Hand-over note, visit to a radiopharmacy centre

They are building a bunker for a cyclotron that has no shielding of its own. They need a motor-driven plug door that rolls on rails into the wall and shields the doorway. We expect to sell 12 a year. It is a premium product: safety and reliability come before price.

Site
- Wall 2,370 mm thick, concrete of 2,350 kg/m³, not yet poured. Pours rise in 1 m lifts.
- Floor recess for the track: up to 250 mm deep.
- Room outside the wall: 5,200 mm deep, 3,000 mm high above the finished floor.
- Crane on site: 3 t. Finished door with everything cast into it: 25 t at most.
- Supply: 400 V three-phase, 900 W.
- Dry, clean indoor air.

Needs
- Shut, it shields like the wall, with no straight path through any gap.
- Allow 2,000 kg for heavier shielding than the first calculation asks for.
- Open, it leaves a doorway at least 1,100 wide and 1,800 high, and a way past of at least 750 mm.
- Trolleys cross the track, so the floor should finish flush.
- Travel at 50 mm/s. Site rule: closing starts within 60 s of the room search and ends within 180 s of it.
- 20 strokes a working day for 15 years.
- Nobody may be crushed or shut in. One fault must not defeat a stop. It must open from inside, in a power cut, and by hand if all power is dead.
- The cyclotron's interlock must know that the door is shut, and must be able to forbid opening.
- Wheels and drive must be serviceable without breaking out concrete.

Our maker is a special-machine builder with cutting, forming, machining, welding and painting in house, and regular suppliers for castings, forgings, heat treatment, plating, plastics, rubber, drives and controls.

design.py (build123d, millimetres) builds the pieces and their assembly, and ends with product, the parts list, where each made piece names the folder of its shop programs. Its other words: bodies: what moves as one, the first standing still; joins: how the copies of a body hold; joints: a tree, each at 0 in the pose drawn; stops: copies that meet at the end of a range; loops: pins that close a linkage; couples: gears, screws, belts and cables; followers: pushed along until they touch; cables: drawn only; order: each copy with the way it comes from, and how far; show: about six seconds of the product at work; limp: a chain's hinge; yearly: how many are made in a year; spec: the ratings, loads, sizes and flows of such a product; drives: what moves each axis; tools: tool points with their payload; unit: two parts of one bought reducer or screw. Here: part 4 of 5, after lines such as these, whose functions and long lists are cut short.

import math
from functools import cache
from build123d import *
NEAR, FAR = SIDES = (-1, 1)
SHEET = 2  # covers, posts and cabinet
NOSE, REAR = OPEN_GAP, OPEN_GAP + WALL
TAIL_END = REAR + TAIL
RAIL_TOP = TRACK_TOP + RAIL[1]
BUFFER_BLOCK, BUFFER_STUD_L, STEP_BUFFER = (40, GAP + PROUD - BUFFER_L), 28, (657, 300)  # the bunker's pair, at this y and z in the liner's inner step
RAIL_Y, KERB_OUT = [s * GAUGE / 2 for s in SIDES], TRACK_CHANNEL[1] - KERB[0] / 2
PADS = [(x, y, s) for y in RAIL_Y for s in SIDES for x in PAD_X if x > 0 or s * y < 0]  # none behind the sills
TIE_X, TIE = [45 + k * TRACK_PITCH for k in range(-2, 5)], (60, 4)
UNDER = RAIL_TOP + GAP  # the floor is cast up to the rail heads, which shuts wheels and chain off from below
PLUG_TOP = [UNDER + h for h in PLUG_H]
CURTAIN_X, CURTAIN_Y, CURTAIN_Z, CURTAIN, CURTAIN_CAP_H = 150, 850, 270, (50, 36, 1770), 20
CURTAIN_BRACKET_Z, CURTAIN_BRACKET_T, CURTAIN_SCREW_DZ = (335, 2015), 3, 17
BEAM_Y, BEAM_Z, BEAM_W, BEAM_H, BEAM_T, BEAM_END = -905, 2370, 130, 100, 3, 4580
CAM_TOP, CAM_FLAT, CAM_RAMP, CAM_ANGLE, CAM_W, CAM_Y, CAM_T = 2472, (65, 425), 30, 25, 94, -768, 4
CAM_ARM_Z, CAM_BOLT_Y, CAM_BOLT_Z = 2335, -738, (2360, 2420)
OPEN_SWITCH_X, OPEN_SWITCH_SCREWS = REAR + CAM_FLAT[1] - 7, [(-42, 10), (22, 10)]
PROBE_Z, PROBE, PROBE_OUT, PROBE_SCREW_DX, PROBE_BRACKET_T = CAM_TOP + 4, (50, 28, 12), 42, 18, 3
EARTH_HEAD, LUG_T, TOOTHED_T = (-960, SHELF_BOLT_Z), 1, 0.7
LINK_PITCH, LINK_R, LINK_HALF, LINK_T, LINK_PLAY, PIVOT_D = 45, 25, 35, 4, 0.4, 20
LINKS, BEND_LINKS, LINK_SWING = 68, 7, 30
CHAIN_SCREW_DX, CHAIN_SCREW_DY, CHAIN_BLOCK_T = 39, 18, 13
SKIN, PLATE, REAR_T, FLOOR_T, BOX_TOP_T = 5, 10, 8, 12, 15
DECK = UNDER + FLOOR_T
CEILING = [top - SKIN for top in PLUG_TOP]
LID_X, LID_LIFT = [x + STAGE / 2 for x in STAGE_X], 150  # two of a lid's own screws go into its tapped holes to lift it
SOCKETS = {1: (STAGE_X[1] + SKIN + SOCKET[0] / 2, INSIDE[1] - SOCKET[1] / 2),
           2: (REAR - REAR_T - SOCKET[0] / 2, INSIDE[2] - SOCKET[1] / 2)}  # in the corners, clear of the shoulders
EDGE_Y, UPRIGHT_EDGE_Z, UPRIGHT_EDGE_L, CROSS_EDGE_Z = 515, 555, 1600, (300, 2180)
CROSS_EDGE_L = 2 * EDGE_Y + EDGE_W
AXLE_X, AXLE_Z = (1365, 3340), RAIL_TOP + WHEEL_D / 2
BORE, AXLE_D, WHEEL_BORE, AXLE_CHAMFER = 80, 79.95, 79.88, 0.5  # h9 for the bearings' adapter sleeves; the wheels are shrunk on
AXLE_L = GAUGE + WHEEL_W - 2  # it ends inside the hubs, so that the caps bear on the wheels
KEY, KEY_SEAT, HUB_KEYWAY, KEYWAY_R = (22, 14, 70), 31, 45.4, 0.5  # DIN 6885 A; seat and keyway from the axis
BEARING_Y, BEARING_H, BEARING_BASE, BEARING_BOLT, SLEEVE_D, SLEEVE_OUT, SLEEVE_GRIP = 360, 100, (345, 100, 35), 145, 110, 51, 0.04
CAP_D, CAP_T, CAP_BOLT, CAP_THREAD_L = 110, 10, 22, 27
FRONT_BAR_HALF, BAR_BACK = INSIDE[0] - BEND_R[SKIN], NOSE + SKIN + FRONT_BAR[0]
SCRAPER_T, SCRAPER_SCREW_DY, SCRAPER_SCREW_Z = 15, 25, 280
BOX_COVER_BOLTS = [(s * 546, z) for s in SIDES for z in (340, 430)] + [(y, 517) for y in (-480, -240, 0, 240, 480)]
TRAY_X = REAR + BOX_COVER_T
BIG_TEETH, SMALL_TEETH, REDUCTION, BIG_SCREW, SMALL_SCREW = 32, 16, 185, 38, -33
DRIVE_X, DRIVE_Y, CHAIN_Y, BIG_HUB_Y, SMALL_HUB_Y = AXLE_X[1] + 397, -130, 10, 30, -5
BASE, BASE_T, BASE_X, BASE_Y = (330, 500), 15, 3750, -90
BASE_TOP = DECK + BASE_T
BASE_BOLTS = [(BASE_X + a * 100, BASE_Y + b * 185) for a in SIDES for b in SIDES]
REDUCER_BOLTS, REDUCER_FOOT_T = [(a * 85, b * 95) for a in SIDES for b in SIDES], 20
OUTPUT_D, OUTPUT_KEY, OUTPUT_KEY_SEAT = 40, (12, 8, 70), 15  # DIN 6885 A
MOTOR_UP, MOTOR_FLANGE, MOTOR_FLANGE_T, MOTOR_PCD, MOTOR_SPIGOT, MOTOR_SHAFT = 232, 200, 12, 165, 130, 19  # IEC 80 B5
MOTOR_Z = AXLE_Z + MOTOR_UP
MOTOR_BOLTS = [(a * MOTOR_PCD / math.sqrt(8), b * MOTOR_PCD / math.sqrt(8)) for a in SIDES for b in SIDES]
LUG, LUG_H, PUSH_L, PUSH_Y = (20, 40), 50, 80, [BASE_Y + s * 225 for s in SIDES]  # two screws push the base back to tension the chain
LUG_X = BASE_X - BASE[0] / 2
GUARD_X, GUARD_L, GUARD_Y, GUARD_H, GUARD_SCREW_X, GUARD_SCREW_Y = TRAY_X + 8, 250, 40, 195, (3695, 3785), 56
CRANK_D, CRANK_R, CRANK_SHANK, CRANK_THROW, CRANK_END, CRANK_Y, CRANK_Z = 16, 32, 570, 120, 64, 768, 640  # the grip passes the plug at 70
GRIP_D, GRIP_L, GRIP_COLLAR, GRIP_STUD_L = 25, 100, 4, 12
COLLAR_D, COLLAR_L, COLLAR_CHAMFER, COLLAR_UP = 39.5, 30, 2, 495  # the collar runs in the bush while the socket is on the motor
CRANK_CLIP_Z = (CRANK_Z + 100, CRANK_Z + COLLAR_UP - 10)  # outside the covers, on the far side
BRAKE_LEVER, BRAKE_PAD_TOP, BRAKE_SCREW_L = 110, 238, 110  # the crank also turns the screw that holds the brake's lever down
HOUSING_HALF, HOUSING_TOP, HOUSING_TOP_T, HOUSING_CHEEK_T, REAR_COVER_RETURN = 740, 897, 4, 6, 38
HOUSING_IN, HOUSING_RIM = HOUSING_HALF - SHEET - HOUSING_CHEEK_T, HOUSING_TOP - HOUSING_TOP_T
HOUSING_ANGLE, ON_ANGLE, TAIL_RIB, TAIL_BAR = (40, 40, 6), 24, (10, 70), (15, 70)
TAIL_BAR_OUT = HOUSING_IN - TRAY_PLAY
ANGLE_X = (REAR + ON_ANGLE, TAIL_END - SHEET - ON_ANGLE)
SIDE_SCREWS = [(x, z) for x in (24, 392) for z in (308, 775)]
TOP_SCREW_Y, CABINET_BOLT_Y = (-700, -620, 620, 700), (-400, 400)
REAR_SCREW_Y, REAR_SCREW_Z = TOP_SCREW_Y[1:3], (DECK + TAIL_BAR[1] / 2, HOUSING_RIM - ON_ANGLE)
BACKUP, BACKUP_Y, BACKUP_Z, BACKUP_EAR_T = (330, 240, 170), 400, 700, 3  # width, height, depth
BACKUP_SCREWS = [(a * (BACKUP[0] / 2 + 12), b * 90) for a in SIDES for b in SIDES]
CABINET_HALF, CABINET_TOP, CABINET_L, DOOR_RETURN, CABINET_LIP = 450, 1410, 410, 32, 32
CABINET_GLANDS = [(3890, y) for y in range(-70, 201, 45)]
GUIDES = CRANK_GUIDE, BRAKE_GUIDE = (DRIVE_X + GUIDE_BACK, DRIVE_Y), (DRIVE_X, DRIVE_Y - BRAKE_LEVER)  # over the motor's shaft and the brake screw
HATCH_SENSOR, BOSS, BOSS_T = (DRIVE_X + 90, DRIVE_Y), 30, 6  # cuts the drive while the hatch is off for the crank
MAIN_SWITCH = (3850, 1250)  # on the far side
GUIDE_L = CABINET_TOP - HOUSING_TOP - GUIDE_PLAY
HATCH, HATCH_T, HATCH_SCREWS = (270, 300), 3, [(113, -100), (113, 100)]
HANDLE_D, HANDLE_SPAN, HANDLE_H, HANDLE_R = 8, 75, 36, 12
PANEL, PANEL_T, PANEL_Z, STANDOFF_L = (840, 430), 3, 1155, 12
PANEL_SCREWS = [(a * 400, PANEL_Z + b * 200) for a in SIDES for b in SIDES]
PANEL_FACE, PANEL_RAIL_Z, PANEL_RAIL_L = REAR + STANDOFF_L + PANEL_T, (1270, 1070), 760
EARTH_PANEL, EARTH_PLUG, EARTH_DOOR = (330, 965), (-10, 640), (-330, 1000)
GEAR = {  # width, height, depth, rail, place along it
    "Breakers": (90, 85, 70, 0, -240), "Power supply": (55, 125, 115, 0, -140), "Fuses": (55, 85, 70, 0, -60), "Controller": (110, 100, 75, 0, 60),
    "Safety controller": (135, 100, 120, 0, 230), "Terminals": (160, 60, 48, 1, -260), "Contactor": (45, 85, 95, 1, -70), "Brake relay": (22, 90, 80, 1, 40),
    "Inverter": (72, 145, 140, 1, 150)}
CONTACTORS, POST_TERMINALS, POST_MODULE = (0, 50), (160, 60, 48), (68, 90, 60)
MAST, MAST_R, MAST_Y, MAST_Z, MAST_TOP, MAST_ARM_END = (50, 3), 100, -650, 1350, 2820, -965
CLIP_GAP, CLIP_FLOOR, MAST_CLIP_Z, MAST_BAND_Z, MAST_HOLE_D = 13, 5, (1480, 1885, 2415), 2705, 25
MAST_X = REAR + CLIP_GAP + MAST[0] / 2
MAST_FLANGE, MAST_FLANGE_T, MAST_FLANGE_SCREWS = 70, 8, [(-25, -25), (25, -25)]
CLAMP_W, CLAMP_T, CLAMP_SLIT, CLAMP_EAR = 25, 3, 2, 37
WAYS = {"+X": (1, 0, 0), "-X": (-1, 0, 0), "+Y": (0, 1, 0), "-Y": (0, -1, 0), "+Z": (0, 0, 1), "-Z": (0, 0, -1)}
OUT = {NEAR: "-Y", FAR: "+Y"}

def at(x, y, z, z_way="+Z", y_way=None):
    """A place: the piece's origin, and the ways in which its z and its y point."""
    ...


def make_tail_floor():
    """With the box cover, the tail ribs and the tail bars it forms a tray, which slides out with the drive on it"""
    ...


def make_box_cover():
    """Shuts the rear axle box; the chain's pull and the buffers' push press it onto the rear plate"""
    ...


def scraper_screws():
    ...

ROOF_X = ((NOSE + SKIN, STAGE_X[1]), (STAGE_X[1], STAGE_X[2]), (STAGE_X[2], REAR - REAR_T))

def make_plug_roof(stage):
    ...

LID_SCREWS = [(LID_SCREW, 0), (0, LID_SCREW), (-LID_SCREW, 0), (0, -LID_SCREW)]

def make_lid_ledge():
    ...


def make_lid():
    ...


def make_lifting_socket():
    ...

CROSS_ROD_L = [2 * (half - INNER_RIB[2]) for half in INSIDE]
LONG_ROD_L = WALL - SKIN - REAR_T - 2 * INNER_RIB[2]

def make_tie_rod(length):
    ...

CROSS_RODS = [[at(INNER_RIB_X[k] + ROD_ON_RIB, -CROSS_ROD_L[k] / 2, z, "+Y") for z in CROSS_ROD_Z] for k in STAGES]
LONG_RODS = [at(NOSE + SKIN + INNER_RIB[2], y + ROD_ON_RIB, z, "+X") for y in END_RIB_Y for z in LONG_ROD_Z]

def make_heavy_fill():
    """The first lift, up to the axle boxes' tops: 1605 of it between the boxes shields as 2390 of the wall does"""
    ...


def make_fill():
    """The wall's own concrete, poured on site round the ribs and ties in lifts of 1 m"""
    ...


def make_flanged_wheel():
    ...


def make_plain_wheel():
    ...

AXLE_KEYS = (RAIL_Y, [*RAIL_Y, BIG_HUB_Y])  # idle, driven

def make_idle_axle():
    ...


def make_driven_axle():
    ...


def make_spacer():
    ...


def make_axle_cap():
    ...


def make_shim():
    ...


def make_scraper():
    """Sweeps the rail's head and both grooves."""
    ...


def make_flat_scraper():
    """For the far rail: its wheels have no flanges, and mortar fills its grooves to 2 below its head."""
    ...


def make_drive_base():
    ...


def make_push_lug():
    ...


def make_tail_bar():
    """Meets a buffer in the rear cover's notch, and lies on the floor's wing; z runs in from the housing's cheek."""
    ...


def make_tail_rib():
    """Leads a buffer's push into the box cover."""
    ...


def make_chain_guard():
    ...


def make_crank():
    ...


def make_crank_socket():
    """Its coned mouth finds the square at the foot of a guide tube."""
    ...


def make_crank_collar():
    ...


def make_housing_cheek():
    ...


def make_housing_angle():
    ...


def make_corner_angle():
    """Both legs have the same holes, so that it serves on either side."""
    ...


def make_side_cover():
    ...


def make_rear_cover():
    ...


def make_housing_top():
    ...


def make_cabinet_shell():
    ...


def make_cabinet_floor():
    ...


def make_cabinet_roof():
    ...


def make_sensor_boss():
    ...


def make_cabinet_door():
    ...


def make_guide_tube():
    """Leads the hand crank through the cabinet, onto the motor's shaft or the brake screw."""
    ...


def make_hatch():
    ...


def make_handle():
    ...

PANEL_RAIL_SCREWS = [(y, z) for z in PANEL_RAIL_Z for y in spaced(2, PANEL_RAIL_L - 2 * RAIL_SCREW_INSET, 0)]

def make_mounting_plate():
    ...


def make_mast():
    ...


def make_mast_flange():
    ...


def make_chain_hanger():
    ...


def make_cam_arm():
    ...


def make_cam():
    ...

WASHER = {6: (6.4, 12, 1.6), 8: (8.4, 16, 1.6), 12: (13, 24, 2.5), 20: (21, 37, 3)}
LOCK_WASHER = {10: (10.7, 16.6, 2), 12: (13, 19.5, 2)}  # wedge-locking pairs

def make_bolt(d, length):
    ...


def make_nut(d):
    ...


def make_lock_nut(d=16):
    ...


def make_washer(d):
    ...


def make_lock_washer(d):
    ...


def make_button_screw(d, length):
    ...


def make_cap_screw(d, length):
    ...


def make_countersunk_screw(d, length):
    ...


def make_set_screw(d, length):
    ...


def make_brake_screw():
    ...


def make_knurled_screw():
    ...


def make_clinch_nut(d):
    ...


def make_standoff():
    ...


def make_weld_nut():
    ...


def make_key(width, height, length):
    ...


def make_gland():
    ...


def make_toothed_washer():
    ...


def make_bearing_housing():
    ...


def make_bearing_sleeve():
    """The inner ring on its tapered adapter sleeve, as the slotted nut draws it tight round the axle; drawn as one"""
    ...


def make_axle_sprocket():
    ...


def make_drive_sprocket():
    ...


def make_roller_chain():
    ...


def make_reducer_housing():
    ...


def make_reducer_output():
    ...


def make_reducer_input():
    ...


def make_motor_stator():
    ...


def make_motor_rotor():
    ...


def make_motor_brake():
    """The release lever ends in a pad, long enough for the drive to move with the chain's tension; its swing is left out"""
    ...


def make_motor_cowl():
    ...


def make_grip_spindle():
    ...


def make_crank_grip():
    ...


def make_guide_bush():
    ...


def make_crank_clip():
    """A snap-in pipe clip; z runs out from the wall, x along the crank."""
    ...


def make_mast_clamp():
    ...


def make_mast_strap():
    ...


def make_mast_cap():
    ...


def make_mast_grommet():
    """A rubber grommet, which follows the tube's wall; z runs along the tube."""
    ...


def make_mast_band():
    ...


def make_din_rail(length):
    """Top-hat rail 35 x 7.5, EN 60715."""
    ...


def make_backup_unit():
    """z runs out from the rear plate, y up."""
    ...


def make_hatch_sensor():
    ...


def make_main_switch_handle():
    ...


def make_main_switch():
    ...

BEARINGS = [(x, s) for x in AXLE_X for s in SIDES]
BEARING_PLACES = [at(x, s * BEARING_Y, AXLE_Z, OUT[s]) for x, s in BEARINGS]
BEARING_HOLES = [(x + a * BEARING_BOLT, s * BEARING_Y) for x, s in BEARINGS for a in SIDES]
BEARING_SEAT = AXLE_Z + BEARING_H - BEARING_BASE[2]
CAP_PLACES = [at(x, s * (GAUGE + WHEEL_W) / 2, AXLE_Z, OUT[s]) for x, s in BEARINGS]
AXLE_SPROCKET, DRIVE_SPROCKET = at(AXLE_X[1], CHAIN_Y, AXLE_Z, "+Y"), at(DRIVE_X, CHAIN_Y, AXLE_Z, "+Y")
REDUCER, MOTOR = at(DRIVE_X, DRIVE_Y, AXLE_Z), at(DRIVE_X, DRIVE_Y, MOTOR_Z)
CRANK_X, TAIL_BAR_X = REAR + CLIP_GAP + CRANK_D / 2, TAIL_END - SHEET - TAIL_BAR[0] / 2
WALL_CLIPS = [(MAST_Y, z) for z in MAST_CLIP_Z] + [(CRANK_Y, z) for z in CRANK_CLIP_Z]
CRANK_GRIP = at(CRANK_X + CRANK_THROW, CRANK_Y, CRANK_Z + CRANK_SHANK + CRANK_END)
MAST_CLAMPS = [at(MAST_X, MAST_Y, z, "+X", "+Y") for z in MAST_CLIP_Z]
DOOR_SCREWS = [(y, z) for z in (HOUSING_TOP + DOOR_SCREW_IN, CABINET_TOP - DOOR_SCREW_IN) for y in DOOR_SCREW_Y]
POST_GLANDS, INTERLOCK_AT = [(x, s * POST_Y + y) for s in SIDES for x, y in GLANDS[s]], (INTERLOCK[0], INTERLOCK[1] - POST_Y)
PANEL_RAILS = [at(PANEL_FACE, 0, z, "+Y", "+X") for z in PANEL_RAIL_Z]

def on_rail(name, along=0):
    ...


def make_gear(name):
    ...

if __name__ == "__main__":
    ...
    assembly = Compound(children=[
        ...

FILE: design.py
        *[place * make_tie_rod(CROSS_ROD_L[0]) for place in CROSS_RODS[0]],  # Nose tie
        *[place * make_tie_rod(CROSS_ROD_L[1]) for place in CROSS_RODS[1]],  # Middle tie
        *[place * make_tie_rod(CROSS_ROD_L[2]) for place in CROSS_RODS[2]],  # Rear tie
        *[place * make_tie_rod(LONG_ROD_L) for place in LONG_RODS],  # Long tie
        at(ROOF_X[0][0], 0, CEILING[0]) * make_plug_roof(0),  # Nose roof-1
        at(ROOF_X[1][0], 0, CEILING[1]) * make_plug_roof(1),  # Middle roof-1
        at(ROOF_X[2][0], 0, CEILING[2]) * make_plug_roof(2),  # Rear roof-1
        *[at(x, 0, z) * make_lid_ledge() for x, z in zip(LID_X, CEILING)],  # Lid ledge
        *[at(x, 0, z) * make_lid() for x, z in zip(LID_X, PLUG_TOP)],  # Lid
        *[at(x + dx, y, z) * make_countersunk_screw(6, 12) for x, z in zip(LID_X, PLUG_TOP) for dx, y in LID_SCREWS],  # Lid screw
        *[at(x, s * y, CEILING[k], "-Z") * make_lifting_socket() for k, (x, y) in SOCKETS.items() for s in SIDES],  # Lifting socket
        at(0, 0, 0) * make_heavy_fill(),  # Heavy fill-1
        at(0, 0, 0) * make_fill(),  # Concrete fill-1
        *[at(x, RAIL_Y[0], RAIL_TOP) * make_scraper() for x in (BAR_BACK, REAR - SCRAPER_T)],  # Scraper
        *[at(x, RAIL_Y[1], RAIL_TOP) * make_flat_scraper() for x in (BAR_BACK, REAR - SCRAPER_T)],  # Flat scraper
        *[at(NOSE + SKIN, y, z, "-X") * make_countersunk_screw(6, 45) for y, z in scraper_screws()],  # Front scraper screw
        *[at(TRAY_X, y, z, "+X") * make_button_screw(6, 25) for y, z in scraper_screws()],  # Rear scraper screw

        at(AXLE_X[0], -AXLE_L / 2, AXLE_Z, "+Y") * make_idle_axle(),  # Idle axle-1
        at(AXLE_X[1], -AXLE_L / 2, AXLE_Z, "+Y") * make_driven_axle(),  # Driven axle-1
        *[at(x, y, AXLE_Z + KEY_SEAT) * make_key(*KEY) for x, keys in zip(AXLE_X, AXLE_KEYS) for y in keys],  # Axle key
        *[at(x, RAIL_Y[0], AXLE_Z, "+Y") * make_flanged_wheel() for x in AXLE_X],  # Flanged wheel
        *[at(x, RAIL_Y[1], AXLE_Z, "+Y") * make_plain_wheel() for x in AXLE_X],  # Plain wheel
        *[place * make_bearing_housing() for place in BEARING_PLACES],  # Bearing housing
        *[place * make_bearing_sleeve() for place in BEARING_PLACES],  # Bearing ring
        *[place * at(0, 0, SLEEVE_OUT) * make_spacer() for place in BEARING_PLACES],  # Spacer
        *[place * make_axle_cap() for place in CAP_PLACES],  # Axle cap
        *[place * at(s * CAP_BOLT, 0, CAP_T) * make_lock_washer(12) for place in CAP_PLACES for s in SIDES],  # Cap washer
        *[place * at(s * CAP_BOLT, 0, CAP_T + LOCK_WASHER[12][2]) * make_bolt(12, 35) for place in CAP_PLACES for s in SIDES],  # Cap bolt
        *[at(x, s * BEARING_Y, AXLE_Z + BEARING_H) * make_shim() for x, s in BEARINGS],  # Shim
        *[at(x, y, BEARING_SEAT, "-Z") * make_washer(20) for x, y in BEARING_HOLES],  # Bearing washer
        *[at(x, y, BEARING_SEAT - WASHER[20][2], "-Z") * make_bolt(20, 70) for x, y in BEARING_HOLES],  # Bearing bolt
        AXLE_SPROCKET * make_axle_sprocket(),  # Axle sprocket-1
        AXLE_SPROCKET * at(AXLE_D / 2 + 16, 0, BIG_SCREW, "+X") * make_set_screw(10, 16),  # Axle sprocket screw-1
        DRIVE_SPROCKET * make_drive_sprocket(),  # Drive sprocket-1
        DRIVE_SPROCKET * at(OUTPUT_D / 2 + 12, 0, SMALL_SCREW, "+X") * make_set_screw(8, 12),  # Drive sprocket screw-1
        at(DRIVE_X, SMALL_HUB_Y, AXLE_Z + OUTPUT_KEY_SEAT) * make_key(*OUTPUT_KEY),  # Output key-1
        at(AXLE_X[1], CHAIN_Y, AXLE_Z, "-Y") * make_roller_chain(),  # Roller chain-1
        REDUCER * make_reducer_housing(),  # Reducer housing-1
        REDUCER * make_reducer_input(),  # Reducer input-1
        at(DRIVE_X, DRIVE_Y, AXLE_Z, "+Y") * make_reducer_output(),  # Reducer output-1
        *[at(DRIVE_X + x, DRIVE_Y + y, BASE_TOP + REDUCER_FOOT_T) * make_washer(12) for x, y in REDUCER_BOLTS],  # Reducer washer
        *[at(DRIVE_X + x, DRIVE_Y + y, BASE_TOP + REDUCER_FOOT_T + WASHER[12][2]) * make_bolt(12, 35) for x, y in REDUCER_BOLTS],  # Reducer bolt
        MOTOR * make_motor_stator(),  # Motor stator-1
        MOTOR * make_motor_rotor(),  # Motor rotor-1
        MOTOR * make_motor_brake(),  # Motor brake-1
        MOTOR * make_motor_cowl(),  # Motor cowl-1
        *[MOTOR * at(x, y, MOTOR_FLANGE_T) * make_lock_washer(10) for x, y in MOTOR_BOLTS],  # Motor washer
        *[MOTOR * at(x, y, MOTOR_FLANGE_T + LOCK_WASHER[10][2]) * make_cap_screw(10, 25) for x, y in MOTOR_BOLTS],  # Motor screw
        at(BASE_X, BASE_Y, DECK) * make_drive_base(),  # Drive base-1
        *[at(LUG_X + LUG[0] / 2, y, BASE_TOP) * make_push_lug() for y in PUSH_Y],  # Push lug
        *[at(TRAY_X + PUSH_L, y, BASE_TOP + LUG_H / 2, "+X") * make_bolt(12, PUSH_L) for y in PUSH_Y],  # Push screw
        *[at(LUG_X, y, BASE_TOP + LUG_H / 2, "-X") * make_nut(12) for y in PUSH_Y],  # Push screw nut
        *[at(x, y, BASE_TOP) * make_washer(12) for x, y in BASE_BOLTS],  # Base washer
        *[at(x, y, BASE_TOP + WASHER[12][2]) * make_bolt(12, 30) for x, y in BASE_BOLTS],  # Base bolt
        at(GUARD_X, GUARD_Y, BASE_TOP) * make_chain_guard(),  # Chain guard-1
        *[at(x, GUARD_SCREW_Y, BASE_TOP + SHEET) * make_toothed_washer() for x in GUARD_SCREW_X],  # Guard washer
        *[at(x, GUARD_SCREW_Y, BASE_TOP + SHEET + TOOTHED_T) * make_button_screw(6, 10) for x in GUARD_SCREW_X],  # Guard screw
        at(CRANK_X, CRANK_Y, CRANK_Z) * make_crank(),  # Crank-1
        at(CRANK_X, CRANK_Y, CRANK_Z, "-Z") * make_crank_socket(),  # Crank socket-1
        at(CRANK_X, CRANK_Y, CRANK_Z + COLLAR_UP) * make_crank_collar(),  # Crank collar-1
        CRANK_GRIP * make_grip_spindle(),  # Grip spindle-1
        CRANK_GRIP * make_crank_grip(),  # Crank grip-1
        *[at(REAR, CRANK_Y, z, "+X", "+Y") * make_crank_clip() for z in CRANK_CLIP_Z],  # Crank clip
        *[at(REAR + CLIP_FLOOR, y, z, "+X") * make_button_screw(6, 12) for y, z in WALL_CLIPS],  # Clip screw

        at(REAR, 0, UNDER) * make_tail_floor(),  # Tail floor-1
        at(REAR, 0, DECK) * make_box_cover(),  # Box cover-1
        *[at(TRAY_X, y, z, "+X") * make_washer(8) for y, z in BOX_COVER_BOLTS],  # Box cover washer
        *[at(TRAY_X + WASHER[8][2], y, z, "+X") * make_bolt(8, 25) for y, z in BOX_COVER_BOLTS],  # Box cover bolt
        *[at(TAIL_BAR_X, s * TAIL_BAR_OUT, DECK + TAIL_BAR[1] / 2, OUT[-s]) * make_tail_bar() for s in SIDES],  # Tail bar
        *[at(TRAY_X, y, DECK + TAIL_RIB[1] / 2, "+X") * make_tail_rib() for y in RAIL_Y],  # Tail rib
        at(REAR, BACKUP_Y, BACKUP_Z, "+X") * make_backup_unit(),  # Back-up unit-1
        *[at(REAR + BACKUP_EAR_T, BACKUP_Y + y, BACKUP_Z + z, "+X") * make_toothed_washer() for y, z in BACKUP_SCREWS],  # Back-up washer
        *[at(REAR + BACKUP_EAR_T + TOOTHED_T, BACKUP_Y + y, BACKUP_Z + z, "+X") * make_bolt(6, 10) for y, z in BACKUP_SCREWS],  # Back-up bolt
        *[at(REAR, s * (HOUSING_IN + HOUSING_CHEEK_T / 2), DECK) * make_housing_cheek() for s in SIDES],  # Housing cheek
        at(REAR, -HOUSING_IN, HOUSING_RIM, "+Y", "-Z") * make_housing_angle(),  # Housing angle-1
        *[at(TAIL_END - SHEET, s * HOUSING_IN, HOUSING_RIM, OUT[-s], way) * make_corner_angle() for s, way in zip(SIDES, ("-X", "-Z"))],  # Corner angle
        *[at(REAR, s * (HOUSING_HALF - SHEET / 2), UNDER) * make_side_cover() for s in SIDES],  # Side cover
        *[at(REAR + x, s * HOUSING_HALF, z, OUT[s]) * make_button_screw(6, 8) for s in SIDES for x, z in SIDE_SCREWS],  # Side cover screw
        at(TAIL_END, 0, UNDER) * make_rear_cover(),  # Rear cover-1
        *[at(TAIL_END, y, z, "+X") * make_button_screw(6, 8) for y in REAR_SCREW_Y for z in REAR_SCREW_Z],  # Rear cover screw
        at(REAR, 0, HOUSING_RIM) * make_housing_top(),  # Housing top-1
        *[at(x, y, HOUSING_TOP) * make_button_screw(6, 10) for x in ANGLE_X for y in TOP_SCREW_Y],  # Top screw
        at(REAR, 0, HOUSING_TOP) * make_cabinet_shell(),  # Cabinet shell-1
        at(REAR, 0, HOUSING_TOP) * make_cabinet_floor(),  # Cabinet floor-1
        at(REAR, 0, CABINET_TOP) * make_cabinet_roof(),  # Cabinet roof-1
        at(TAIL_END, 0, HOUSING_TOP) * make_cabinet_door(),  # Cabinet door-1
        *[at(x, y, HOUSING_TOP + SHEET) * make_bolt(6, 12) for x in ANGLE_X for y in CABINET_BOLT_Y],  # Cabinet bolt
        *[at(TAIL_END - 2 * SHEET, y, z, "-X") * make_clinch_nut(6) for y, z in DOOR_SCREWS],  # Door clinch nut
        *[at(TAIL_END, y, z, "+X") * make_button_screw(6, 10) for y, z in DOOR_SCREWS],  # Door screw
        *[at(x, y, HOUSING_TOP + SHEET) * make_gland() for x, y in CABINET_GLANDS],  # Cabinet gland
        *[at(x, y, HOUSING_TOP, "-Z") * make_lock_nut() for x, y in CABINET_GLANDS],  # Cabinet gland nut
        *[at(x, y, HOUSING_TOP) * make_guide_tube() for x, y in GUIDES],  # Guide tube
        at(*CRANK_GUIDE, HOUSING_TOP + GUIDE_L) * make_guide_bush(),  # Guide bush-1
        at(*BRAKE_GUIDE, HOUSING_TOP) * make_weld_nut(),  # Brake screw nut-1
        at(*BRAKE_GUIDE, MOTOR_Z + BRAKE_PAD_TOP + 1 + BRAKE_SCREW_L) * make_brake_screw(),  # Brake screw-1
        at(*HATCH_SENSOR, CABINET_TOP - SHEET) * make_sensor_boss(),  # Sensor boss-1
        at(*HATCH_SENSOR, CABINET_TOP - SHEET - BOSS_T, "-Z") * make_hatch_sensor(),  # Hatch sensor-1
        at(DRIVE_X, DRIVE_Y, CABINET_TOP) * make_hatch(),  # Hatch-1
        at(DRIVE_X - HANDLE_SPAN / 2, DRIVE_Y, CABINET_TOP + HATCH_T) * make_handle(),  # Handle-1
        *[at(DRIVE_X + x, DRIVE_Y + y, CABINET_TOP - SHEET, "-Z") * make_clinch_nut(6) for x, y in HATCH_SCREWS],  # Hatch clinch nut
        *[at(DRIVE_X + x, DRIVE_Y + y, CABINET_TOP + HATCH_T) * make_knurled_screw() for x, y in HATCH_SCREWS],  # Hatch screw
        *[at(REAR, y, z, "+X") * make_standoff() for y, z in PANEL_SCREWS],  # Standoff
        at(PANEL_FACE, 0, PANEL_Z) * make_mounting_plate(),  # Mounting plate-1
        *[at(PANEL_FACE, y, z, "+X") * make_button_screw(6, 10) for y, z in PANEL_SCREWS],  # Panel screw
        *[at(PANEL_FACE - PANEL_T, y, z, "-X") * make_clinch_nut(5) for y, z in PANEL_RAIL_SCREWS],  # Rail clinch nut
        at(PANEL_FACE - PANEL_T, *EARTH_PANEL, "-X") * make_clinch_nut(6),  # Earth clinch nut-1
        *[place * make_din_rail(PANEL_RAIL_L) for place in PANEL_RAILS],  # Panel rail
        *[at(PANEL_FACE + 1, y, z, "+X") * make_button_screw(5, 8) for y, z in PANEL_RAIL_SCREWS],  # Panel rail screw
        at(MAIN_SWITCH[0], CABINET_HALF, MAIN_SWITCH[1], "+Y") * make_main_switch_handle(),  # Main switch handle-1
        at(MAIN_SWITCH[0], CABINET_HALF - SHEET, MAIN_SWITCH[1], "-Y") * make_main_switch(),  # Main switch-1
        on_rail("Breakers") * make_gear("Breakers"),  # Breakers-1
        on_rail("Power supply") * make_gear("Power supply"),  # Power supply-1
        on_rail("Fuses") * make_gear("Fuses"),  # Fuses-1
        on_rail("Controller") * make_gear("Controller"),  # Controller-1
        on_rail("Safety controller") * make_gear("Safety controller"),  # Safety controller-1
        on_rail("Terminals") * make_gear("Terminals"),  # Terminals-1
        *[on_rail("Contactor", along) * make_gear("Contactor") for along in CONTACTORS],  # Contactor
        on_rail("Brake relay") * make_gear("Brake relay"),  # Brake relay-1
        on_rail("Inverter") * make_gear("Inverter"),  # Inverter-1
        at(MAST_X, -CABINET_HALF, MAST_Z) * make_mast(),  # Mast-1
        at(MAST_X, -CABINET_HALF, MAST_Z) * make_mast_flange(),  # Mast flange-1
        at(MAST_X, BEAM_Y, MAST_TOP) * make_chain_hanger(),  # Chain hanger-1
        at(MAST_X, MAST_ARM_END, MAST_TOP, "-Y") * make_mast_cap(),  # Mast cap-1
        at(MAST_X, BEAM_Y, MAST_TOP, "-Y") * make_mast_grommet(),  # Mast grommet-1
        at(MAST_X, MAST_Y, MAST_BAND_Z) * make_mast_band(),  # Mast band-1
        *[place * make_mast_clamp() for place in MAST_CLAMPS],  # Mast clamp
        *[place * make_mast_strap() for place in MAST_CLAMPS],  # Mast strap
        *[place * at(0, s * CLAMP_EAR, CLAMP_SLIT / 2 + CLAMP_T) * make_button_screw(6, 12) for place in MAST_CLAMPS for s in SIDES],  # Strap screw
        *[at(MAST_X + x, SHEET - CABINET_HALF, MAST_Z + z, "+Y") * make_clinch_nut(5) for x, z in MAST_FLANGE_SCREWS],  # Flange clinch nut
        *[at(MAST_X + x, -CABINET_HALF - MAST_FLANGE_T, MAST_Z + z, "-Y") * make_button_screw(5, 12) for x, z in MAST_FLANGE_SCREWS],  # Flange screw
        at(REAR, CAM_Y, CAM_ARM_Z) * make_cam_arm(),  # Cam arm-1
        at(REAR, CAM_Y, CAM_TOP) * make_cam(),  # Cam-1
        *[at(REAR + CAM_T, CAM_BOLT_Y, z, "+X") * make_toothed_washer() for z in CAM_BOLT_Z],  # Cam washer
        *[at(REAR + CAM_T + TOOTHED_T, CAM_BOLT_Y, z, "+X") * make_bolt(6, 10) for z in CAM_BOLT_Z],  # Cam bolt
    ])


# ---------------------------------------------------------------- Parts list

S235, DC01, STAINLESS = "mild steel S235", "steel DC01", "stainless steel 304"
GREY, ZINC, BLACK, BARE = "#c9ccd3 paint", "zinc steel", "black plastic", "steel"


def made(count=1, material=S235, finish=GREY, **more):
    return count, {"material": material, "finish": finish, **more}


def standard(count, size):
    return count, {"bought": size}


def bought(count, what, finish, grams, *threads, **more):
    return count, {"bought": what, "finish": finish, "grams": grams, **({"threads": list(threads)} if threads else {}), **more}


def tapped(d, pitch, start, way, depth, male=False):
    return {"male": male, "d": d, "pitch": pitch, "from": list(start), "to": list(Vector(start) + Vector(WAYS[way]) * depth)}


def neck(d, pitch, length):
    return tapped(d, pitch, (0, 0, 0), "-Z", length, male=True)


def toothed_washers(count):
    return bought(count, "toothed lock washer DIN 6798 A 6.4", ZINC, 0.3, material="spring steel")


def chain_end_threads(way, floor):
    return [tapped(6, 1, (way * CHAIN_SCREW_DX, s * CHAIN_SCREW_DY, floor), "+Z", CHAIN_BLOCK_T) for s in SIDES]


CURTAIN_UNIT, TOWER_UNIT = "safety light grid, active bar for a passive mirror column, type 4, 1800 mm, 24 V 5 W", "signal tower 24 V 6 W with sounder and wall bracket"
SENSOR_UNIT, STOP_UNIT = "presence sensor 24 V 1 W", "emergency stop button 22 mm, 2 NC, 24 V 3 A"
SHUT_UNIT, OPEN_UNIT = "safety limit switch with roller plunger, 6 mm travel, 2 contacts, 24 V 3 A", "limit switch with roller plunger, 6 mm travel, 24 V 3 A"
CHAIN_UNIT, BEARING_UNIT = "cable chain, pitch 45, 52 x 44 inside, with end brackets", "plummer block unit, spherical roller bearing on adapter sleeve for shaft 80, sealed"
REDUCER_UNIT = "helical-bevel reducer 185:1, 820 Nm, IEC 80 B5"
MOTOR_UNIT = "brake motor IEC 80 B5, 400 V 0.55 kW 1400 rpm, 5 Nm brake with monitored hand release, second shaft end"
BUTTON_UNIT, GRIP_UNIT = "push button 22 mm, 2 contacts, 24 V 3 A", "revolving handle 25 x 100, M10"
UPRIGHT_EDGE_UNIT, CROSS_EDGE_UNIT = [f"safety edge 25 x 35, {length} long, 8.2 kohm, 24 V" for length in (UPRIGHT_EDGE_L, CROSS_EDGE_L)]
SWITCH_UNIT, SWITCH_HANDLE = "switch disconnector for panel mounting, 3 poles, earth terminal and auxiliary contact, 400 V 16 A", "padlockable handle, central fixing 22 mm"

PARTS = {
    "Track foot": made(4), "Long foot": made(3), "Short foot": made(4), "Jack plate": made(22, folder="nut_plate"),
    "Levelling screw": standard(22, "ISO4026 M20x80"), "Levelling nut": standard(22, "ISO4035 M20"),
    "Track channel": made(4), "Channel stub": made(4), "Rail": made(2, "steel C45", BARE), "Rail stub": made(2, "steel C45", BARE),
    "Kerb": made(4), "Kerb stub": made(4), "Weld pad": made(len(PADS), finish="#3b3631 steel"), "Gauge tie": made(7),
    "Low end plate": made(2), "End plate": made(2, finish="#f2b200 paint"),  # with black warning stripes
    "Buffer": bought(2, "polyurethane buffer 40 x 20, 90 Shore A, M10", "black rubber", 55, tapped(10, 1.5, (0, 0, 0), "+Z", 11), material="TPU"),
    "Buffer bolt": standard(2, "ISO4017 M10x25"), "Buffer block": made(2),
    "Step buffer": bought(2, "polyurethane buffer 40 x 20, 90 Shore A, with stud M10 x 28", "black rubber", 75, neck(10, 1.5, BUFFER_STUD_L), material="TPU"),
    "Inner sill": made(2), "Middle sill": made(2), "Outer sill": made(2), "Inner bearer": made(2), "Middle bearer": made(2), "Outer bearer": made(2),
    "Bearer grommet": bought(6, "snap bushing 25 x 6", BLACK, 2, material="PA6"), "Post grommet": bought(2, "snap bushing 30 x 2", BLACK, 2, material="PA6"),
    "Sill bolt": standard(20, "ISO4017 M12x35"), "Sill washer": standard(20, "ISO7089 M12"), "Sill nut": standard(20, "ISO4032 M12"),

    "Base flange": made(2), "Inner liner side": made(2), "Middle liner side": made(2), "Outer liner side": made(2),
    "Inner liner roof": made(), "Middle liner roof": made(), "Outer liner roof": made(), "Inner step plate": made(), "Outer step plate": made(),
    "Inner liner rib": made(2), "Middle liner rib": made(2), "Outer liner rib": made(2), "Inner roof stiffener": made(), "Middle roof stiffener": made(),
    "Roof tube": made(),
    "Near end jamb": made(), "Far end jamb": made(), "Near mouth jamb": made(), "Far mouth jamb": made(), "Root pad": made(), "End head": made(),
    "Mouth head": made(),
    "Conduit stub": made(inside="black paint"), "Rib bolt": standard(28, "ISO4017 M10x16"), "Rib nut": standard(28, "ISO4032 M10"),
    "Brace nut": bought(12, "weld nut DIN 929 M12", GREY, 14, material=S235),
    "Plinth": made(), "End cover": made(material=DC01), "End cover side": made(material=DC01), "End cover cap": made(material=DC01), "Cover strap": made(2),
    "End cover bolt": standard(2, "ISO4017 M8x16"),
    "Release plate": made(1, STAINLESS, "stainless steel"), "Release clinch nut": standard(4, "CLINCH M5"), "Release screw": standard(4, "ISO7380 M5x8"),
    "Release button": bought(1, BUTTON_UNIT, "green plastic", 35, neck(22, 1.5, 14)),
    "Search button": bought(1, BUTTON_UNIT, "#1f5fbf plastic", 35, neck(22, 1.5, 14)),
    "Inside stop button": bought(1, STOP_UNIT, "#f5d000 plastic", 60, neck(22, 1.5, 14)), "Inside stop mushroom": bought(1, STOP_UNIT, "#e0261c plastic", 20),
    "Release nut": bought(3, "ring nut M22x1.5", BLACK, 3, tapped(22, 1.5, (0, 0, 0), "+Z", 6)),

    "Near post back": made(material=DC01), "Far post back": made(material=DC01), "Near post cover": made(material=DC01), "Far post cover": made(material=DC01),
    "Post foot": made(2), "Foot grommet": bought(2, "snap bushing 30 x 10", BLACK, 3, material="PA6"),
    "Post bolt": standard(6, "ISO4017 M6x8"), "Post clinch nut": standard(8, "CLINCH M5"), "Post screw": standard(8, "ISO7380 M5x8"),
    "Post gland": (len(POST_GLANDS), {"bought": "GLAND M16", "finish": "light grey plastic"}), "Post gland nut": standard(len(POST_GLANDS), "ISO4035 M16x1.5"),
    "Post rail": bought(2, "top-hat rail 35 x 7.5, 300 long", ZINC, 100, material=DC01), "Post rail screw": standard(4, "ISO7380 M5x8"),
    "Post terminals": bought(2, "terminal blocks for top-hat rail, 800 V 24 A", "grey plastic", 300),
    "Post module": bought(1, "remote safety input and output module with 2 relays, 24 V 3 W", "#f2c200 plastic", 300),
    "Interlock socket": bought(1, "keyed panel socket M12, 12 poles, 24 V 1.5 A", "nickel", 25, neck(16, 1.5, 13)), "Interlock nut": standard(1, "ISO4035 M16x1.5"),
    "Supply switch": bought(1, SWITCH_UNIT, "grey plastic", 150, tapped(22, 1.5, (0, 0, 0), "+Z", 14)),
    "Supply switch handle": bought(1, SWITCH_HANDLE, "#e0261c plastic", 60, neck(22, 1.5, 14)),
    "Amber clinch nut": standard(16, "CLINCH M4"), "Amber screw": standard(16, "ISO7380 M4x8"),
    "Amber sleeve": bought(16, "steel spacer sleeve 4.3 x 6 x 3.2", ZINC, 0.3, material="free-cutting steel 11SMnPb30"),
    "Amber plate": made(4, "acrylic", "#c49a4e plastic"), "Curtain bracket": made(4, finish=ZINC),
    "Bracket clinch nut": standard(8, "CLINCH M5"), "Bracket screw": standard(8, "ISO7380 M5x8"), "Curtain bolt": standard(4, "ISO4017 M6x12"),
    "Curtain housing": bought(2, CURTAIN_UNIT, "#f2b200 paint", 3200, *[tapped(6, 1, (0, -CURTAIN[1] / 2, z - CURTAIN_Z), "+Y", 12) for z in CURTAIN_BRACKET_Z],
                              material="aluminium 6063-T6"),
    "Curtain window": bought(2, CURTAIN_UNIT, BLACK, 200), "Curtain cap": bought(4, CURTAIN_UNIT, BLACK, 40),
    "Curtain connector": bought(2, CURTAIN_UNIT, "grey plastic", 20),
    "Tower base": bought(2, TOWER_UNIT, BLACK, 350, neck(16, 1.5, 13)), "Tower nut": standard(2, "ISO4035 M16x1.5"),
    "Yellow lamp": bought(2, TOWER_UNIT, "#ffc20e plastic", 80), "Green lamp": bought(1, TOWER_UNIT, "#10a572 plastic", 80),
    "Orange lamp": bought(1, TOWER_UNIT, "#f58a14 plastic", 80), "Red lamp": bought(1, TOWER_UNIT, "#c8102e plastic", 80),
    "Tower ring": bought(3, TOWER_UNIT, BLACK, 15), "Tower cap": bought(2, TOWER_UNIT, BLACK, 20),
    "Sensor head": bought(1, SENSOR_UNIT, "white plastic", 250, neck(16, 1.5, 13)), "Sensor window": bought(3, SENSOR_UNIT, BLACK, 1),
    "Sensor nut": standard(1, "ISO4035 M16x1.5"),
    "Station plate": made(1, STAINLESS, "stainless steel"),
    "Open button": bought(1, BUTTON_UNIT, "#2e7d6b plastic", 35, neck(22, 1.5, 14)),
    "Close button": bought(1, BUTTON_UNIT, "white plastic", 35, neck(22, 1.5, 14)),
    "Key switch": bought(1, "key switch 22 mm, 2 contacts, 24 V 3 A", BLACK, 60, neck(22, 1.5, 14)),
    "Stop button": bought(1, STOP_UNIT, "#f5d000 plastic", 60, neck(22, 1.5, 14)), "Stop mushroom": bought(1, STOP_UNIT, "#e0261c plastic", 20),

    "Pilot lamp": bought(2, "LED pilot lamp 12 mm, 24 V 0.5 W", "#2e7d6b plastic", 12, neck(12, 1, 14)),
    "Button nut": bought(4, "ring nut M22x1.5", BLACK, 3, tapped(22, 1.5, (0, 0, 0), "+Z", 6)),
    "Lamp nut": bought(2, "ring nut M12x1", BLACK, 1, tapped(12, 1, (0, 0, 0), "+Z", 6)),

    "Root plate": made(), "Root shelf": made(), "Root beam": made(), "Beam lid": made(), "End beam": made(), "Splice": made(),
    "Beam grommet": bought(2, "snap bushing 76 x 3", BLACK, 8, material="PA6"),
    "Root bolt": standard(4, "ISO4017 M10x30"), "Splice bolt": standard(16, "ISO4017 M8x16"), "Splice nut": standard(16, "ISO4032 M8"),
    "Switch shelf": made(), "Shelf washer": standard(2, "ISO7089 M6"), "Shelf bolt": standard(2, "ISO4017 M6x12"), "Switch nut": standard(2, "ISO4035 M16x1.5"),
    "Shut switch": bought(2, SHUT_UNIT, BLACK, 220, neck(16, 1.5, 16)), "Shut plunger": bought(2, SHUT_UNIT, BARE, 25),
    "Switch plate": made(), "Switch spacer": made(), "Switch screw": standard(2, "ISO7380 M5x35"),
    "Open switch": bought(1, OPEN_UNIT, "grey plastic", 200, *[tapped(5, 0.8, (x, -15, z), "+Y", 12) for x, z in OPEN_SWITCH_SCREWS]),
    "Open plunger": bought(1, OPEN_UNIT, BARE, 25),
    "Sensor bracket": made(2), "Position sensor screw": standard(4, "ISO7380 M4x12"),
    "Beam washer": standard(6, "ISO7089 M6"), "Beam bolt": standard(6, "ISO4017 M6x12"), "Beam clinch nut": standard(6, "CLINCH M6"),
    "Position sensor": bought(2, "flat inductive safety sensor, 8 mm range, 24 V 0.3 W", BLACK, 45,
                              *[tapped(4, 0.7, (s * PROBE_SCREW_DX, 0, PROBE[2]), "-Z", 10) for s in SIDES]),
    "Earth lug": bought(6, "ring lug M6, 6 mm2", "tin", 3, material="copper"), "Earth bolt": standard(3, "ISO4017 M6x8"),
    "Earth stud": standard(3, "STUD M6x12"), "Earth nut": standard(3, "ISO4032 M6"),
    "Toothed washer": toothed_washers(6),
    "Fixed chain end": bought(1, CHAIN_UNIT, BLACK, 45, *chain_end_threads(-1, -LINK_R - LINK_PLAY), material="PA6"),
    "Moving chain end": bought(1, CHAIN_UNIT, BLACK, 45, *chain_end_threads(1, -LINK_R), material="PA6"),
    "Chain link": bought(LINKS, CHAIN_UNIT, BLACK, 40, material="PA6"), "Pivot clip": bought(LINKS + 1, CHAIN_UNIT, "#f5d000 plastic", 8, material="PA6"),
    "Fixed end screw": standard(2, "ISO7380 M6x16"), "Moving end screw": standard(2, "ISO7380 M6x16"),
}

PLUG_PARTS = {
    "Floor": made(), "Chassis channel": made(2), "Front box wall": made(), "Front box top": made(), "Front cheek": made(2), "Bar cheek": made(2),
    "Front bar": made(), "Bar screw": standard(4, "ISO10642 M10x45"),
    "Rear box wall": made(), "Rear cheek": made(2), "Rear box top": made(), "Stool": made(4), "Stool nut plate": made(8, folder="nut_plate"),
    "Jacking pad": made(4), "Edge conduit": made(), "Edge screw": standard(16, "ISO7380 M5x8"),
    "Upright edge rail": bought(2, UPRIGHT_EDGE_UNIT, "aluminium", 650, material="aluminium 6063-T6"),
    "Upright edge rubber": bought(2, UPRIGHT_EDGE_UNIT, "black rubber", 700, material="rubber"),
    "Cross edge rail": bought(2, CROSS_EDGE_UNIT, "aluminium", 440, material="aluminium 6063-T6"),
    "Cross edge rubber": bought(2, CROSS_EDGE_UNIT, "black rubber", 470, material="rubber"),
    "Middle bulkhead": made(), "Rear bulkhead": made(), "Rear plate": made(), "Nose side": made(2), "Middle side": made(2), "Rear side": made(2),
    "Nose hood": made(), "Nose cover": made(), "Nose screw": standard(4, "ISO7380 M6x12"),
    "Nose rib": made(4), "Middle rib": made(2), "Rear rib": made(2), "Back rib": made(2),
    "Nose tie": made(4), "Middle tie": made(4), "Rear tie": made(4), "Long tie": made(8),
    "Nose roof": made(), "Middle roof": made(), "Rear roof": made(), "Lid ledge": made(3), "Lid": made(3), "Lid screw": standard(12, "ISO10642 M6x12"),
    "Lifting socket": made(4),
    "Heavy fill": bought(1, "barytes concrete, 3500 kg/m3", "#8f8d88 paint", 2610000, material="concrete"),
    "Concrete fill": bought(1, "concrete C30/37, 2350 kg/m3", "#8f8d88 paint", 13700000, material="concrete"),
    "Scraper": made(2, "acetal (POM)", BLACK), "Flat scraper": made(2, "acetal (POM)", BLACK), "Front scraper screw": standard(4, "ISO10642 M6x45"), "Rear scraper screw": standard(4, "ISO7380 M6x25"),
    "Bearing housing": bought(4, BEARING_UNIT, "#2f4f7f paint", 13500, material="cast iron"), "Shim": made(4, DC01, ZINC),
    "Bearing washer": standard(8, "ISO7089 M20"), "Bearing bolt": standard(8, "ISO4017 M20x70"),
    "Roller chain": bought(1, "roller chain ISO 606 12B-2, 66 links", "blackened steel", 3100, material="steel C45"),
    "Reducer housing": bought(1, REDUCER_UNIT, "#2f4f7f paint", 33000, *[tapped(10, 1.5, (x, y, MOTOR_UP), "-Z", 17) for x, y in MOTOR_BOLTS],
                              material="cast iron"),
    "Reducer washer": standard(4, "ISO7089 M12"), "Reducer bolt": standard(4, "ISO4017 M12x35"), "Motor screw": standard(4, "ISO4762 M10x25"),
    "Motor washer": bought(4, "wedge-locking washer M10", ZINC, 2, material="steel C45"),
    "Motor stator": bought(1, MOTOR_UNIT, "#2f4f7f paint", 8000, material="aluminium A380"),
    "Motor brake": bought(1, MOTOR_UNIT, "blackened steel", 3000, material=S235),
    "Motor cowl": bought(1, MOTOR_UNIT, "#2f4f7f paint", 300, material=DC01),
    "Drive base": made(), "Push lug": made(2), "Push screw": standard(2, "ISO4017 M12x80"), "Push screw nut": standard(2, "ISO4032 M12"),
    "Base washer": standard(4, "ISO7089 M12"), "Base bolt": standard(4, "ISO4017 M12x30"),
    "Chain guard": made(1, DC01, "#f2b200 paint"), "Guard screw": standard(2, "ISO7380 M6x10"), "Crank": made(finish=ZINC), "Crank socket": made(finish=ZINC),
    "Crank collar": made(finish=ZINC), "Grip spindle": bought(1, GRIP_UNIT, ZINC, 100, neck(10, 1.5, GRIP_STUD_L), material=S235),
    "Guide bush": bought(1, "bronze plain bush ISO 4379 40 x 44 x 30", "bronze", 70, material="phosphor bronze"),
    "Brake screw": bought(1, "square head screw DIN 479 M12x110", ZINC, 100, neck(12, 1.75, BRAKE_SCREW_L), material=S235),
    "Brake screw nut": bought(1, "weld nut DIN 929 M12", GREY, 14, tapped(12, 1.75, (0, 0, 0), "+Z", 10), material=S235),
    "Back-up unit": bought(1, "battery back-up unit for door drives, 400 V 1.5 kVA, 48 V 9 Ah", "dark grey paint", 18000, material=DC01),
    "Back-up bolt": standard(4, "ISO4017 M6x10"), "Back-up washer": toothed_washers(4), "Guard washer": toothed_washers(2),
    "Tail floor": made(), "Box cover": made(), "Box cover washer": standard(9, "ISO7089 M8"), "Box cover bolt": standard(9, "ISO4017 M8x25"),
    "Crank clip": bought(2, "pipe clip 16", BLACK, 6, material="PA6"), "Clip screw": standard(5, "ISO7380 M6x12"),
    "Tail bar": made(2), "Tail rib": made(2), "Housing cheek": made(2), "Housing angle": made(), "Corner angle": made(2),
    "Side cover": made(2, DC01), "Side cover screw": standard(8, "ISO7380 M6x8"),
    "Rear cover": made(material=DC01), "Rear cover screw": standard(4, "ISO7380 M6x8"), "Housing top": made(), "Top screw": standard(8, "ISO7380 M6x10"),
    "Cabinet shell": made(material=DC01), "Cabinet floor": made(material=DC01), "Cabinet roof": made(material=DC01), "Cabinet door": made(material=DC01),
    "Cabinet bolt": standard(4, "ISO4017 M6x12"), "Door clinch nut": standard(4, "CLINCH M6"), "Door screw": standard(4, "ISO7380 M6x10"),
    "Cabinet gland": standard(len(CABINET_GLANDS), "GLAND M16"), "Cabinet gland nut": standard(len(CABINET_GLANDS), "ISO4035 M16x1.5"), "Guide tube": made(2),
    "Sensor boss": made(), "Hatch sensor": bought(1, "inductive safety sensor M12 with lock nut, 4 mm range, 24 V 0.3 W", "nickel", 30,
                                                  neck(12, 1, BOSS_T + 1)),
    "Hatch": made(), "Handle": made(), "Hatch clinch nut": standard(2, "CLINCH M6"),
    "Hatch screw": bought(2, "knurled screw DIN 464 M6x12", ZINC, 28, neck(6, 1, 12), material=S235),
    "Standoff": standard(4, "STANDOFF M6x12"), "Mounting plate": made(1, "galvanised steel DX51D", ZINC), "Panel screw": standard(4, "ISO7380 M6x10"),
    "Rail clinch nut": standard(4, "CLINCH M5"), "Earth clinch nut": standard(1, "CLINCH M6"),
    "Panel rail": bought(2, "top-hat rail 35 x 7.5, 760 long", ZINC, 250, material=DC01), "Panel rail screw": standard(4, "ISO7380 M5x8"),
    "Main switch": bought(1, SWITCH_UNIT, "grey plastic", 150, tapped(22, 1.5, (0, 0, 0), "+Z", 14)),
    "Main switch handle": bought(1, SWITCH_HANDLE, "#e0261c plastic", 60, neck(22, 1.5, 14)),
    "Breakers": bought(1, "circuit breakers, 3 x C6 and 2 x C2, 400 V", "white plastic", 600),
    "Power supply": bought(1, "power supply 400 V to 24 V 5 A, 120 W", "grey plastic", 650),
    "Fuses": bought(1, "electronic circuit protector, 4 channels, 24 V 1 to 2 A", "grey plastic", 200),
    "Controller": bought(1, "compact PLC, 14 inputs, 10 outputs, 24 V 12 W", "dark grey plastic", 450),
    "Safety controller": bought(1, "modular safety controller 24 V 8 W", "#f2c200 plastic", 700),
    "Terminals": bought(1, "terminal blocks for top-hat rail, 800 V 24 A", "grey plastic", 300),
    "Contactor": bought(2, "contactor, 3 poles, 400 V 9 A, coil 24 V 4 W", "grey plastic", 350),
    "Brake relay": bought(1, "brake rectifier with relay, 400 V 1 A, coil 24 V", "grey plastic", 120),
    "Inverter": bought(1, "inverter 400 V 0.75 kW, 2.3 A, with safe torque off", "dark grey plastic", 1100),
    "Mast": made(1, STAINLESS, "stainless steel"), "Mast flange": made(1, "acetal (POM)", BLACK), "Chain hanger": made(1, STAINLESS, "stainless steel"),
    "Mast cap": bought(1, "tube plug 50 x 3", "black rubber", 35, material="rubber"),
    "Mast grommet": bought(1, "rubber grommet 25 x 3", "black rubber", 2, material="rubber"),
    "Mast band": bought(1, "stainless cable tie 8 wide", "stainless steel", 6, material=STAINLESS, flexible=True),
    "Mast clamp": bought(3, "pipe clamp 50, lower shell", "stainless steel", 100, *[tapped(6, 1, (0, s * CLAMP_EAR, -CLAMP_SLIT / 2), "-Z", 6) for s in SIDES],
                         material=STAINLESS),
    "Mast strap": bought(3, "pipe clamp 50, upper shell", "stainless steel", 65, material=STAINLESS), "Strap screw": standard(6, "ISO7380 M6x12"),
    "Flange clinch nut": standard(2, "CLINCH M5"), "Flange screw": standard(2, "ISO7380 M5x12"),
    "Cam arm": made(finish="#85868b paint"), "Cam": made(finish="#85868b paint"), "Cam bolt": standard(2, "ISO4017 M6x10"), "Cam washer": toothed_washers(2),
}

TURNING_PARTS = {  # the set screws, and the bolts of bearings, reducer and base, go in with threadlocker
    "Idle axle": made(1, "alloy steel 42CrMo4", BARE), "Driven axle": made(1, "alloy steel 42CrMo4", BARE),
    "Axle key": bought(5, "key DIN 6885 A 22 x 14 x 70", BARE, 160, material="steel C45"),
    "Flanged wheel": made(2, "alloy steel 42CrMo4", BARE), "Plain wheel": made(2, "alloy steel 42CrMo4", BARE),
    "Bearing ring": bought(4, BEARING_UNIT, BARE, 4000, material="bearing steel 100Cr6"),
    "Spacer": made(4, finish=ZINC), "Axle cap": made(4, finish=ZINC), "Cap bolt": standard(8, "ISO4017 M12x35"),
    "Cap washer": bought(8, "wedge-locking washer M12", ZINC, 3, material="steel C45"),
    "Axle sprocket": bought(1, "sprocket 12B-2, 32 teeth, bore 80, hardened teeth", "blackened steel", 7000, tapped(10, 1.5, (60, 0, BIG_SCREW), "-X", 20),
                            material="steel C45"),
    "Drive sprocket": bought(1, "sprocket 12B-2, 16 teeth, bore 40, hardened teeth", "blackened steel", 1800, tapped(8, 1.25, (33, 0, SMALL_SCREW), "-X", 13),
                             material="steel C45"),
    "Axle sprocket screw": standard(1, "ISO4026 M10x16"), "Drive sprocket screw": standard(1, "ISO4026 M8x12"),
    "Output key": bought(1, "key DIN 6885 A 12 x 8 x 70", BARE, 50, material="steel C45"),
    "Reducer output": bought(1, REDUCER_UNIT, BARE, 2200, material="alloy steel 42CrMo4"),
    "Reducer input": bought(1, REDUCER_UNIT, BARE, 1500, material="case-hardening steel 16MnCr5"),
    "Motor rotor": bought(1, MOTOR_UNIT, BARE, 3500, material="steel C45"),
    "Crank grip": bought(1, GRIP_UNIT, BLACK, 40, material="PA6"),
}
PARTS |= PLUG_PARTS | TURNING_PARTS


def some(name, *numbers):
    return [f"{name}-{k}" for k in numbers]


def every(*names):
    return [copy for name in names for copy in some(name, *range(1, PARTS[name][0] + 1))]


def half(k, *names):
    """The first (0) or second (1) half of the copies: near and far, or front and rear."""
    return [copy for name in names for copy in every(name)[k * PARTS[name][0] // 2:(k + 1) * PARTS[name][0] // 2]]


def times(count, copies):
    return [copy for copy in copies for _ in range(count)]


def staged(name, stages=("Inner", "Middle", "Outer")):
    return [f"{stage} {name}" for stage in stages]


# ---------------------------------------------------------------- Joins

def join(kind, firsts, seconds):
    """Copy to copy, in order; the shorter list is run through again."""
    return [[firsts[k % len(firsts)], seconds[k % len(seconds)], kind] for k in range(max(len(firsts), len(seconds)))]


def weld(firsts, seconds):
    return join("weld", firsts, seconds)


FEET, LINER_FEET = every("Track foot", "Long foot", "Short foot"), every("Long foot", "Short foot")
FEET_OF_STAGE = (LINER_FEET[5:], LINER_FEET[3:5], LINER_FEET[:3])
CHANNELS, LINER_SIDES, LINER_ROOFS, STEP_PLATES = every("Track channel"), every(*staged("liner side")), every(*staged("liner roof")), every("Inner step plate",
    "Outer step plate")
PLUG_STAGES = ("Nose", "Middle", "Rear")
PLUG_SIDES, PLUG_ROOFS, BULKHEADS = every(*staged("side", PLUG_STAGES)), every(*staged("roof", PLUG_STAGES)), every("Middle bulkhead", "Rear bulkhead")
SIDE_RIB_COPIES, POST_BACKS, POST_COVERS = half(0, "Nose rib") + every("Middle rib", "Rear rib"), every("Near post back",
    "Far post back"), every("Near post cover", "Far post cover")
GEAR_COPIES, STUBS = every(*GEAR), every("Channel stub")

JOINS = [  # MAG fillet welds; TIG on the 2 mm sheet and the stainless steel
    *weld(every("Jack plate"), times(2, FEET)),
    *weld(times(10, CHANNELS), FEET[:10]), *weld(times(2, STUBS), LINER_FEET[5:]), *weld(CHANNELS, STUBS),
    *weld((CHANNELS + STUBS)[::2], (CHANNELS + STUBS)[1::2]), *weld(times(2, every("Rail")), CHANNELS + STUBS), *weld(times(2, every("Rail stub")), CHANNELS),
    *weld(every("Rail"), every("Rail stub")), *weld(every("Kerb", "Kerb stub"), CHANNELS + STUBS),
    *weld(every("Weld pad"), [CHANNELS[2 * (y > 0) + (s > 0)] for _, y, s in PADS]), *weld(every("Gauge tie"), times(len(TIE_X), CHANNELS[1:3])),
    *weld(times(2, every("Low end plate", "End plate")), STUBS + CHANNELS), *weld(every("Low end plate", "End plate"), every("Rail", "Rail stub")),
    *weld(every("Buffer block"), every("Inner step plate")),
    *[[copy, foot, "weld"] for name in ("sill", "bearer") for k, piece in enumerate(staged(name)) for copy in every(piece) for foot in FEET_OF_STAGE[k]],
    *weld(LINER_SIDES, every("Base flange")), *weld(times(2, LINER_ROOFS), LINER_SIDES), *weld(times(2, STEP_PLATES), LINER_SIDES[:4]),
    *weld(times(2, STEP_PLATES), LINER_SIDES[2:]),
    *weld(STEP_PLATES, LINER_ROOFS[:2]), *weld(STEP_PLATES, LINER_ROOFS[1:]), *weld(every(*staged("liner rib")), LINER_SIDES),
    *weld(every("Inner roof stiffener", "Middle roof stiffener", "Roof tube"), LINER_ROOFS),
    *weld(every("Near end jamb", "Far end jamb", "Near mouth jamb", "Far mouth jamb"), LINER_SIDES[:2] + LINER_SIDES[4:]),
    *weld(every("Near end jamb", "Far end jamb", "Near mouth jamb", "Far mouth jamb"), every("Base flange")),
    *weld(every("End head", "Mouth head"), LINER_ROOFS[::2]), *weld(every("Mouth head"), every("Near mouth jamb", "Far mouth jamb")),
    ["Conduit stub-1", "Middle liner side-1", "weld"], ["Plinth-1", "Base flange-1", "weld"], *weld(every("Post foot"), every("Base flange")),
    *weld(every("End cover side", "End cover cap", "Cover strap"), every("End cover")),
    *weld(every("Brace nut"), times(2, LINER_SIDES[::2] + LINER_SIDES[1::2])), *weld(every("Root pad"), ["Near mouth jamb-1", "Outer liner side-1"]),
    *weld(every("Root beam", "Beam lid", "Root shelf"), every("Root plate")), *weld(every("Beam lid", "Root shelf"), every("Root beam")),
    *weld(every("Chassis channel", "Front box wall", "Rear box wall", "Rear cheek", "Rear plate", "Housing cheek") + BULKHEADS + PLUG_SIDES, every("Floor")),
    *weld(every("Box cover", "Tail bar", "Tail rib"), every("Tail floor")), *weld(every("Tail rib"), every("Box cover")),
    *weld(every("Jacking pad"), times(2, every("Front box top", "Rear box top"))), *weld(every("Edge conduit"), every("Front box top", "Rear box top")),
    *weld(every("Front cheek", "Bar cheek", "Front box top", "Chassis channel", "Nose side"), every("Front box wall")),
    *weld(every("Front cheek", "Bar cheek"), every("Front box top")),
    *weld(every("Rear cheek", "Rear box top", "Chassis channel"), every("Rear box wall")), *weld(every("Rear cheek"), every("Rear box top")),
    *weld(every("Stool"), times(2, every("Front box top", "Rear box top"))), *weld(every("Stool"), times(2, every("Front box wall", "Rear box wall"))),
    *weld(every("Stool nut plate"), times(2, every("Stool"))),
    *weld(times(2, BULKHEADS), PLUG_SIDES[:4]), *weld(times(2, BULKHEADS), PLUG_SIDES[2:]),
    *weld(every("Rear side", "Rear cheek", "Rear box top", "Back rib", "Rear roof", "Housing cheek", "Housing angle"), every("Rear plate")),
    *weld(SIDE_RIB_COPIES, PLUG_SIDES), *weld(every("Nose rib", "Nose roof", "Front box top"), every("Nose hood")),
    *[[tie, rib, "weld"] for k, name in enumerate(staged("tie", PLUG_STAGES)) for tie in every(name) for rib in SIDE_RIB_COPIES[2 * k:2 * k + 2]],
    *weld(every("Long tie"), times(4, half(1, "Nose rib"))), *weld(every("Long tie"), times(4, every("Back rib"))),
    *weld(times(2, PLUG_ROOFS), PLUG_SIDES), *weld(PLUG_ROOFS[:2], BULKHEADS), *weld(PLUG_ROOFS[1:], BULKHEADS),
    *weld(every("Lid ledge"), PLUG_ROOFS), *weld(every("Lifting socket"), every("Middle side", "Rear side")),
    *weld(every("Lifting socket"), times(2, every("Middle bulkhead", "Rear plate"))),
    *weld(times(2, every("Housing angle")) + every("Corner angle"), every("Housing cheek")), *weld(every("Tail bar"), every("Tail rib")),
    *weld(every("Push lug"), every("Drive base")),
    *weld(every("Crank socket", "Crank collar"), every("Crank")), *weld(every("Handle", "Cam", "Sensor boss"), every("Hatch", "Cam arm", "Cabinet roof")),
    *weld(every("Cabinet floor", "Cabinet roof"), every("Cabinet shell")), *weld(every("Guide tube", "Brake screw nut"), every("Housing top")),
    ["Chain hanger-1", "Mast-1", "weld"],
    ["Guide bush-1", "Guide tube-1", "glue"],  # two-part epoxy on the bare bore, after the powder is baked
    *join("press", every("Flanged wheel", "Plain wheel"), every("Idle axle", "Driven axle")),
    *join("press", every("Bearing ring"), times(2, every("Idle axle", "Driven axle"))),  # a taper press fit: slid on loose, then drawn tight by its nut
    *join("press", every("Post clinch nut"), times(4, POST_BACKS)), *join("press", every("Bracket clinch nut"), times(4, POST_COVERS)),
    *join("press", every("Door clinch nut", "Hatch clinch nut"), times(2, every("Cabinet floor", "Cabinet roof", "Cabinet roof"))),
    *join("press", every("Standoff", "Flange clinch nut"), every("Cabinet shell")), ["Mast cap-1", "Mast-1", "press"],
    *join("press", every("Release clinch nut"), every("End cover side")),
    *join("press", every("Beam clinch nut"), times(2, every("Root beam", "End beam", "End beam"))),
    *join("press", every("Rail clinch nut", "Earth clinch nut"), every("Mounting plate")),
    *join("press", every("Earth stud"), POST_COVERS + every("Cabinet door")),
    *join("press", every("Amber clinch nut"), times(8, POST_COVERS)),
    *join("glue", every("Curtain window"), every("Curtain housing")),  # part of the bought bar
    *join("glue", every("Curtain cap"), times(2, every("Curtain housing"))),
    *join("snap", every("Bearer grommet"), times(3, every("Outer bearer"))), *join("snap", every("Post grommet"), POST_BACKS),
    *join("snap", every("Foot grommet"), every("Base flange")),
    *join("snap", every("Beam grommet", "Mast grommet"), every("Root beam", "Beam lid", "Mast")),
    *join("snap", every("Post terminals", "Post module"), every("Post rail")),
    *[[copy, f"Panel rail-{GEAR[name][3] + 1}", "snap"] for name in GEAR for copy in every(name)],
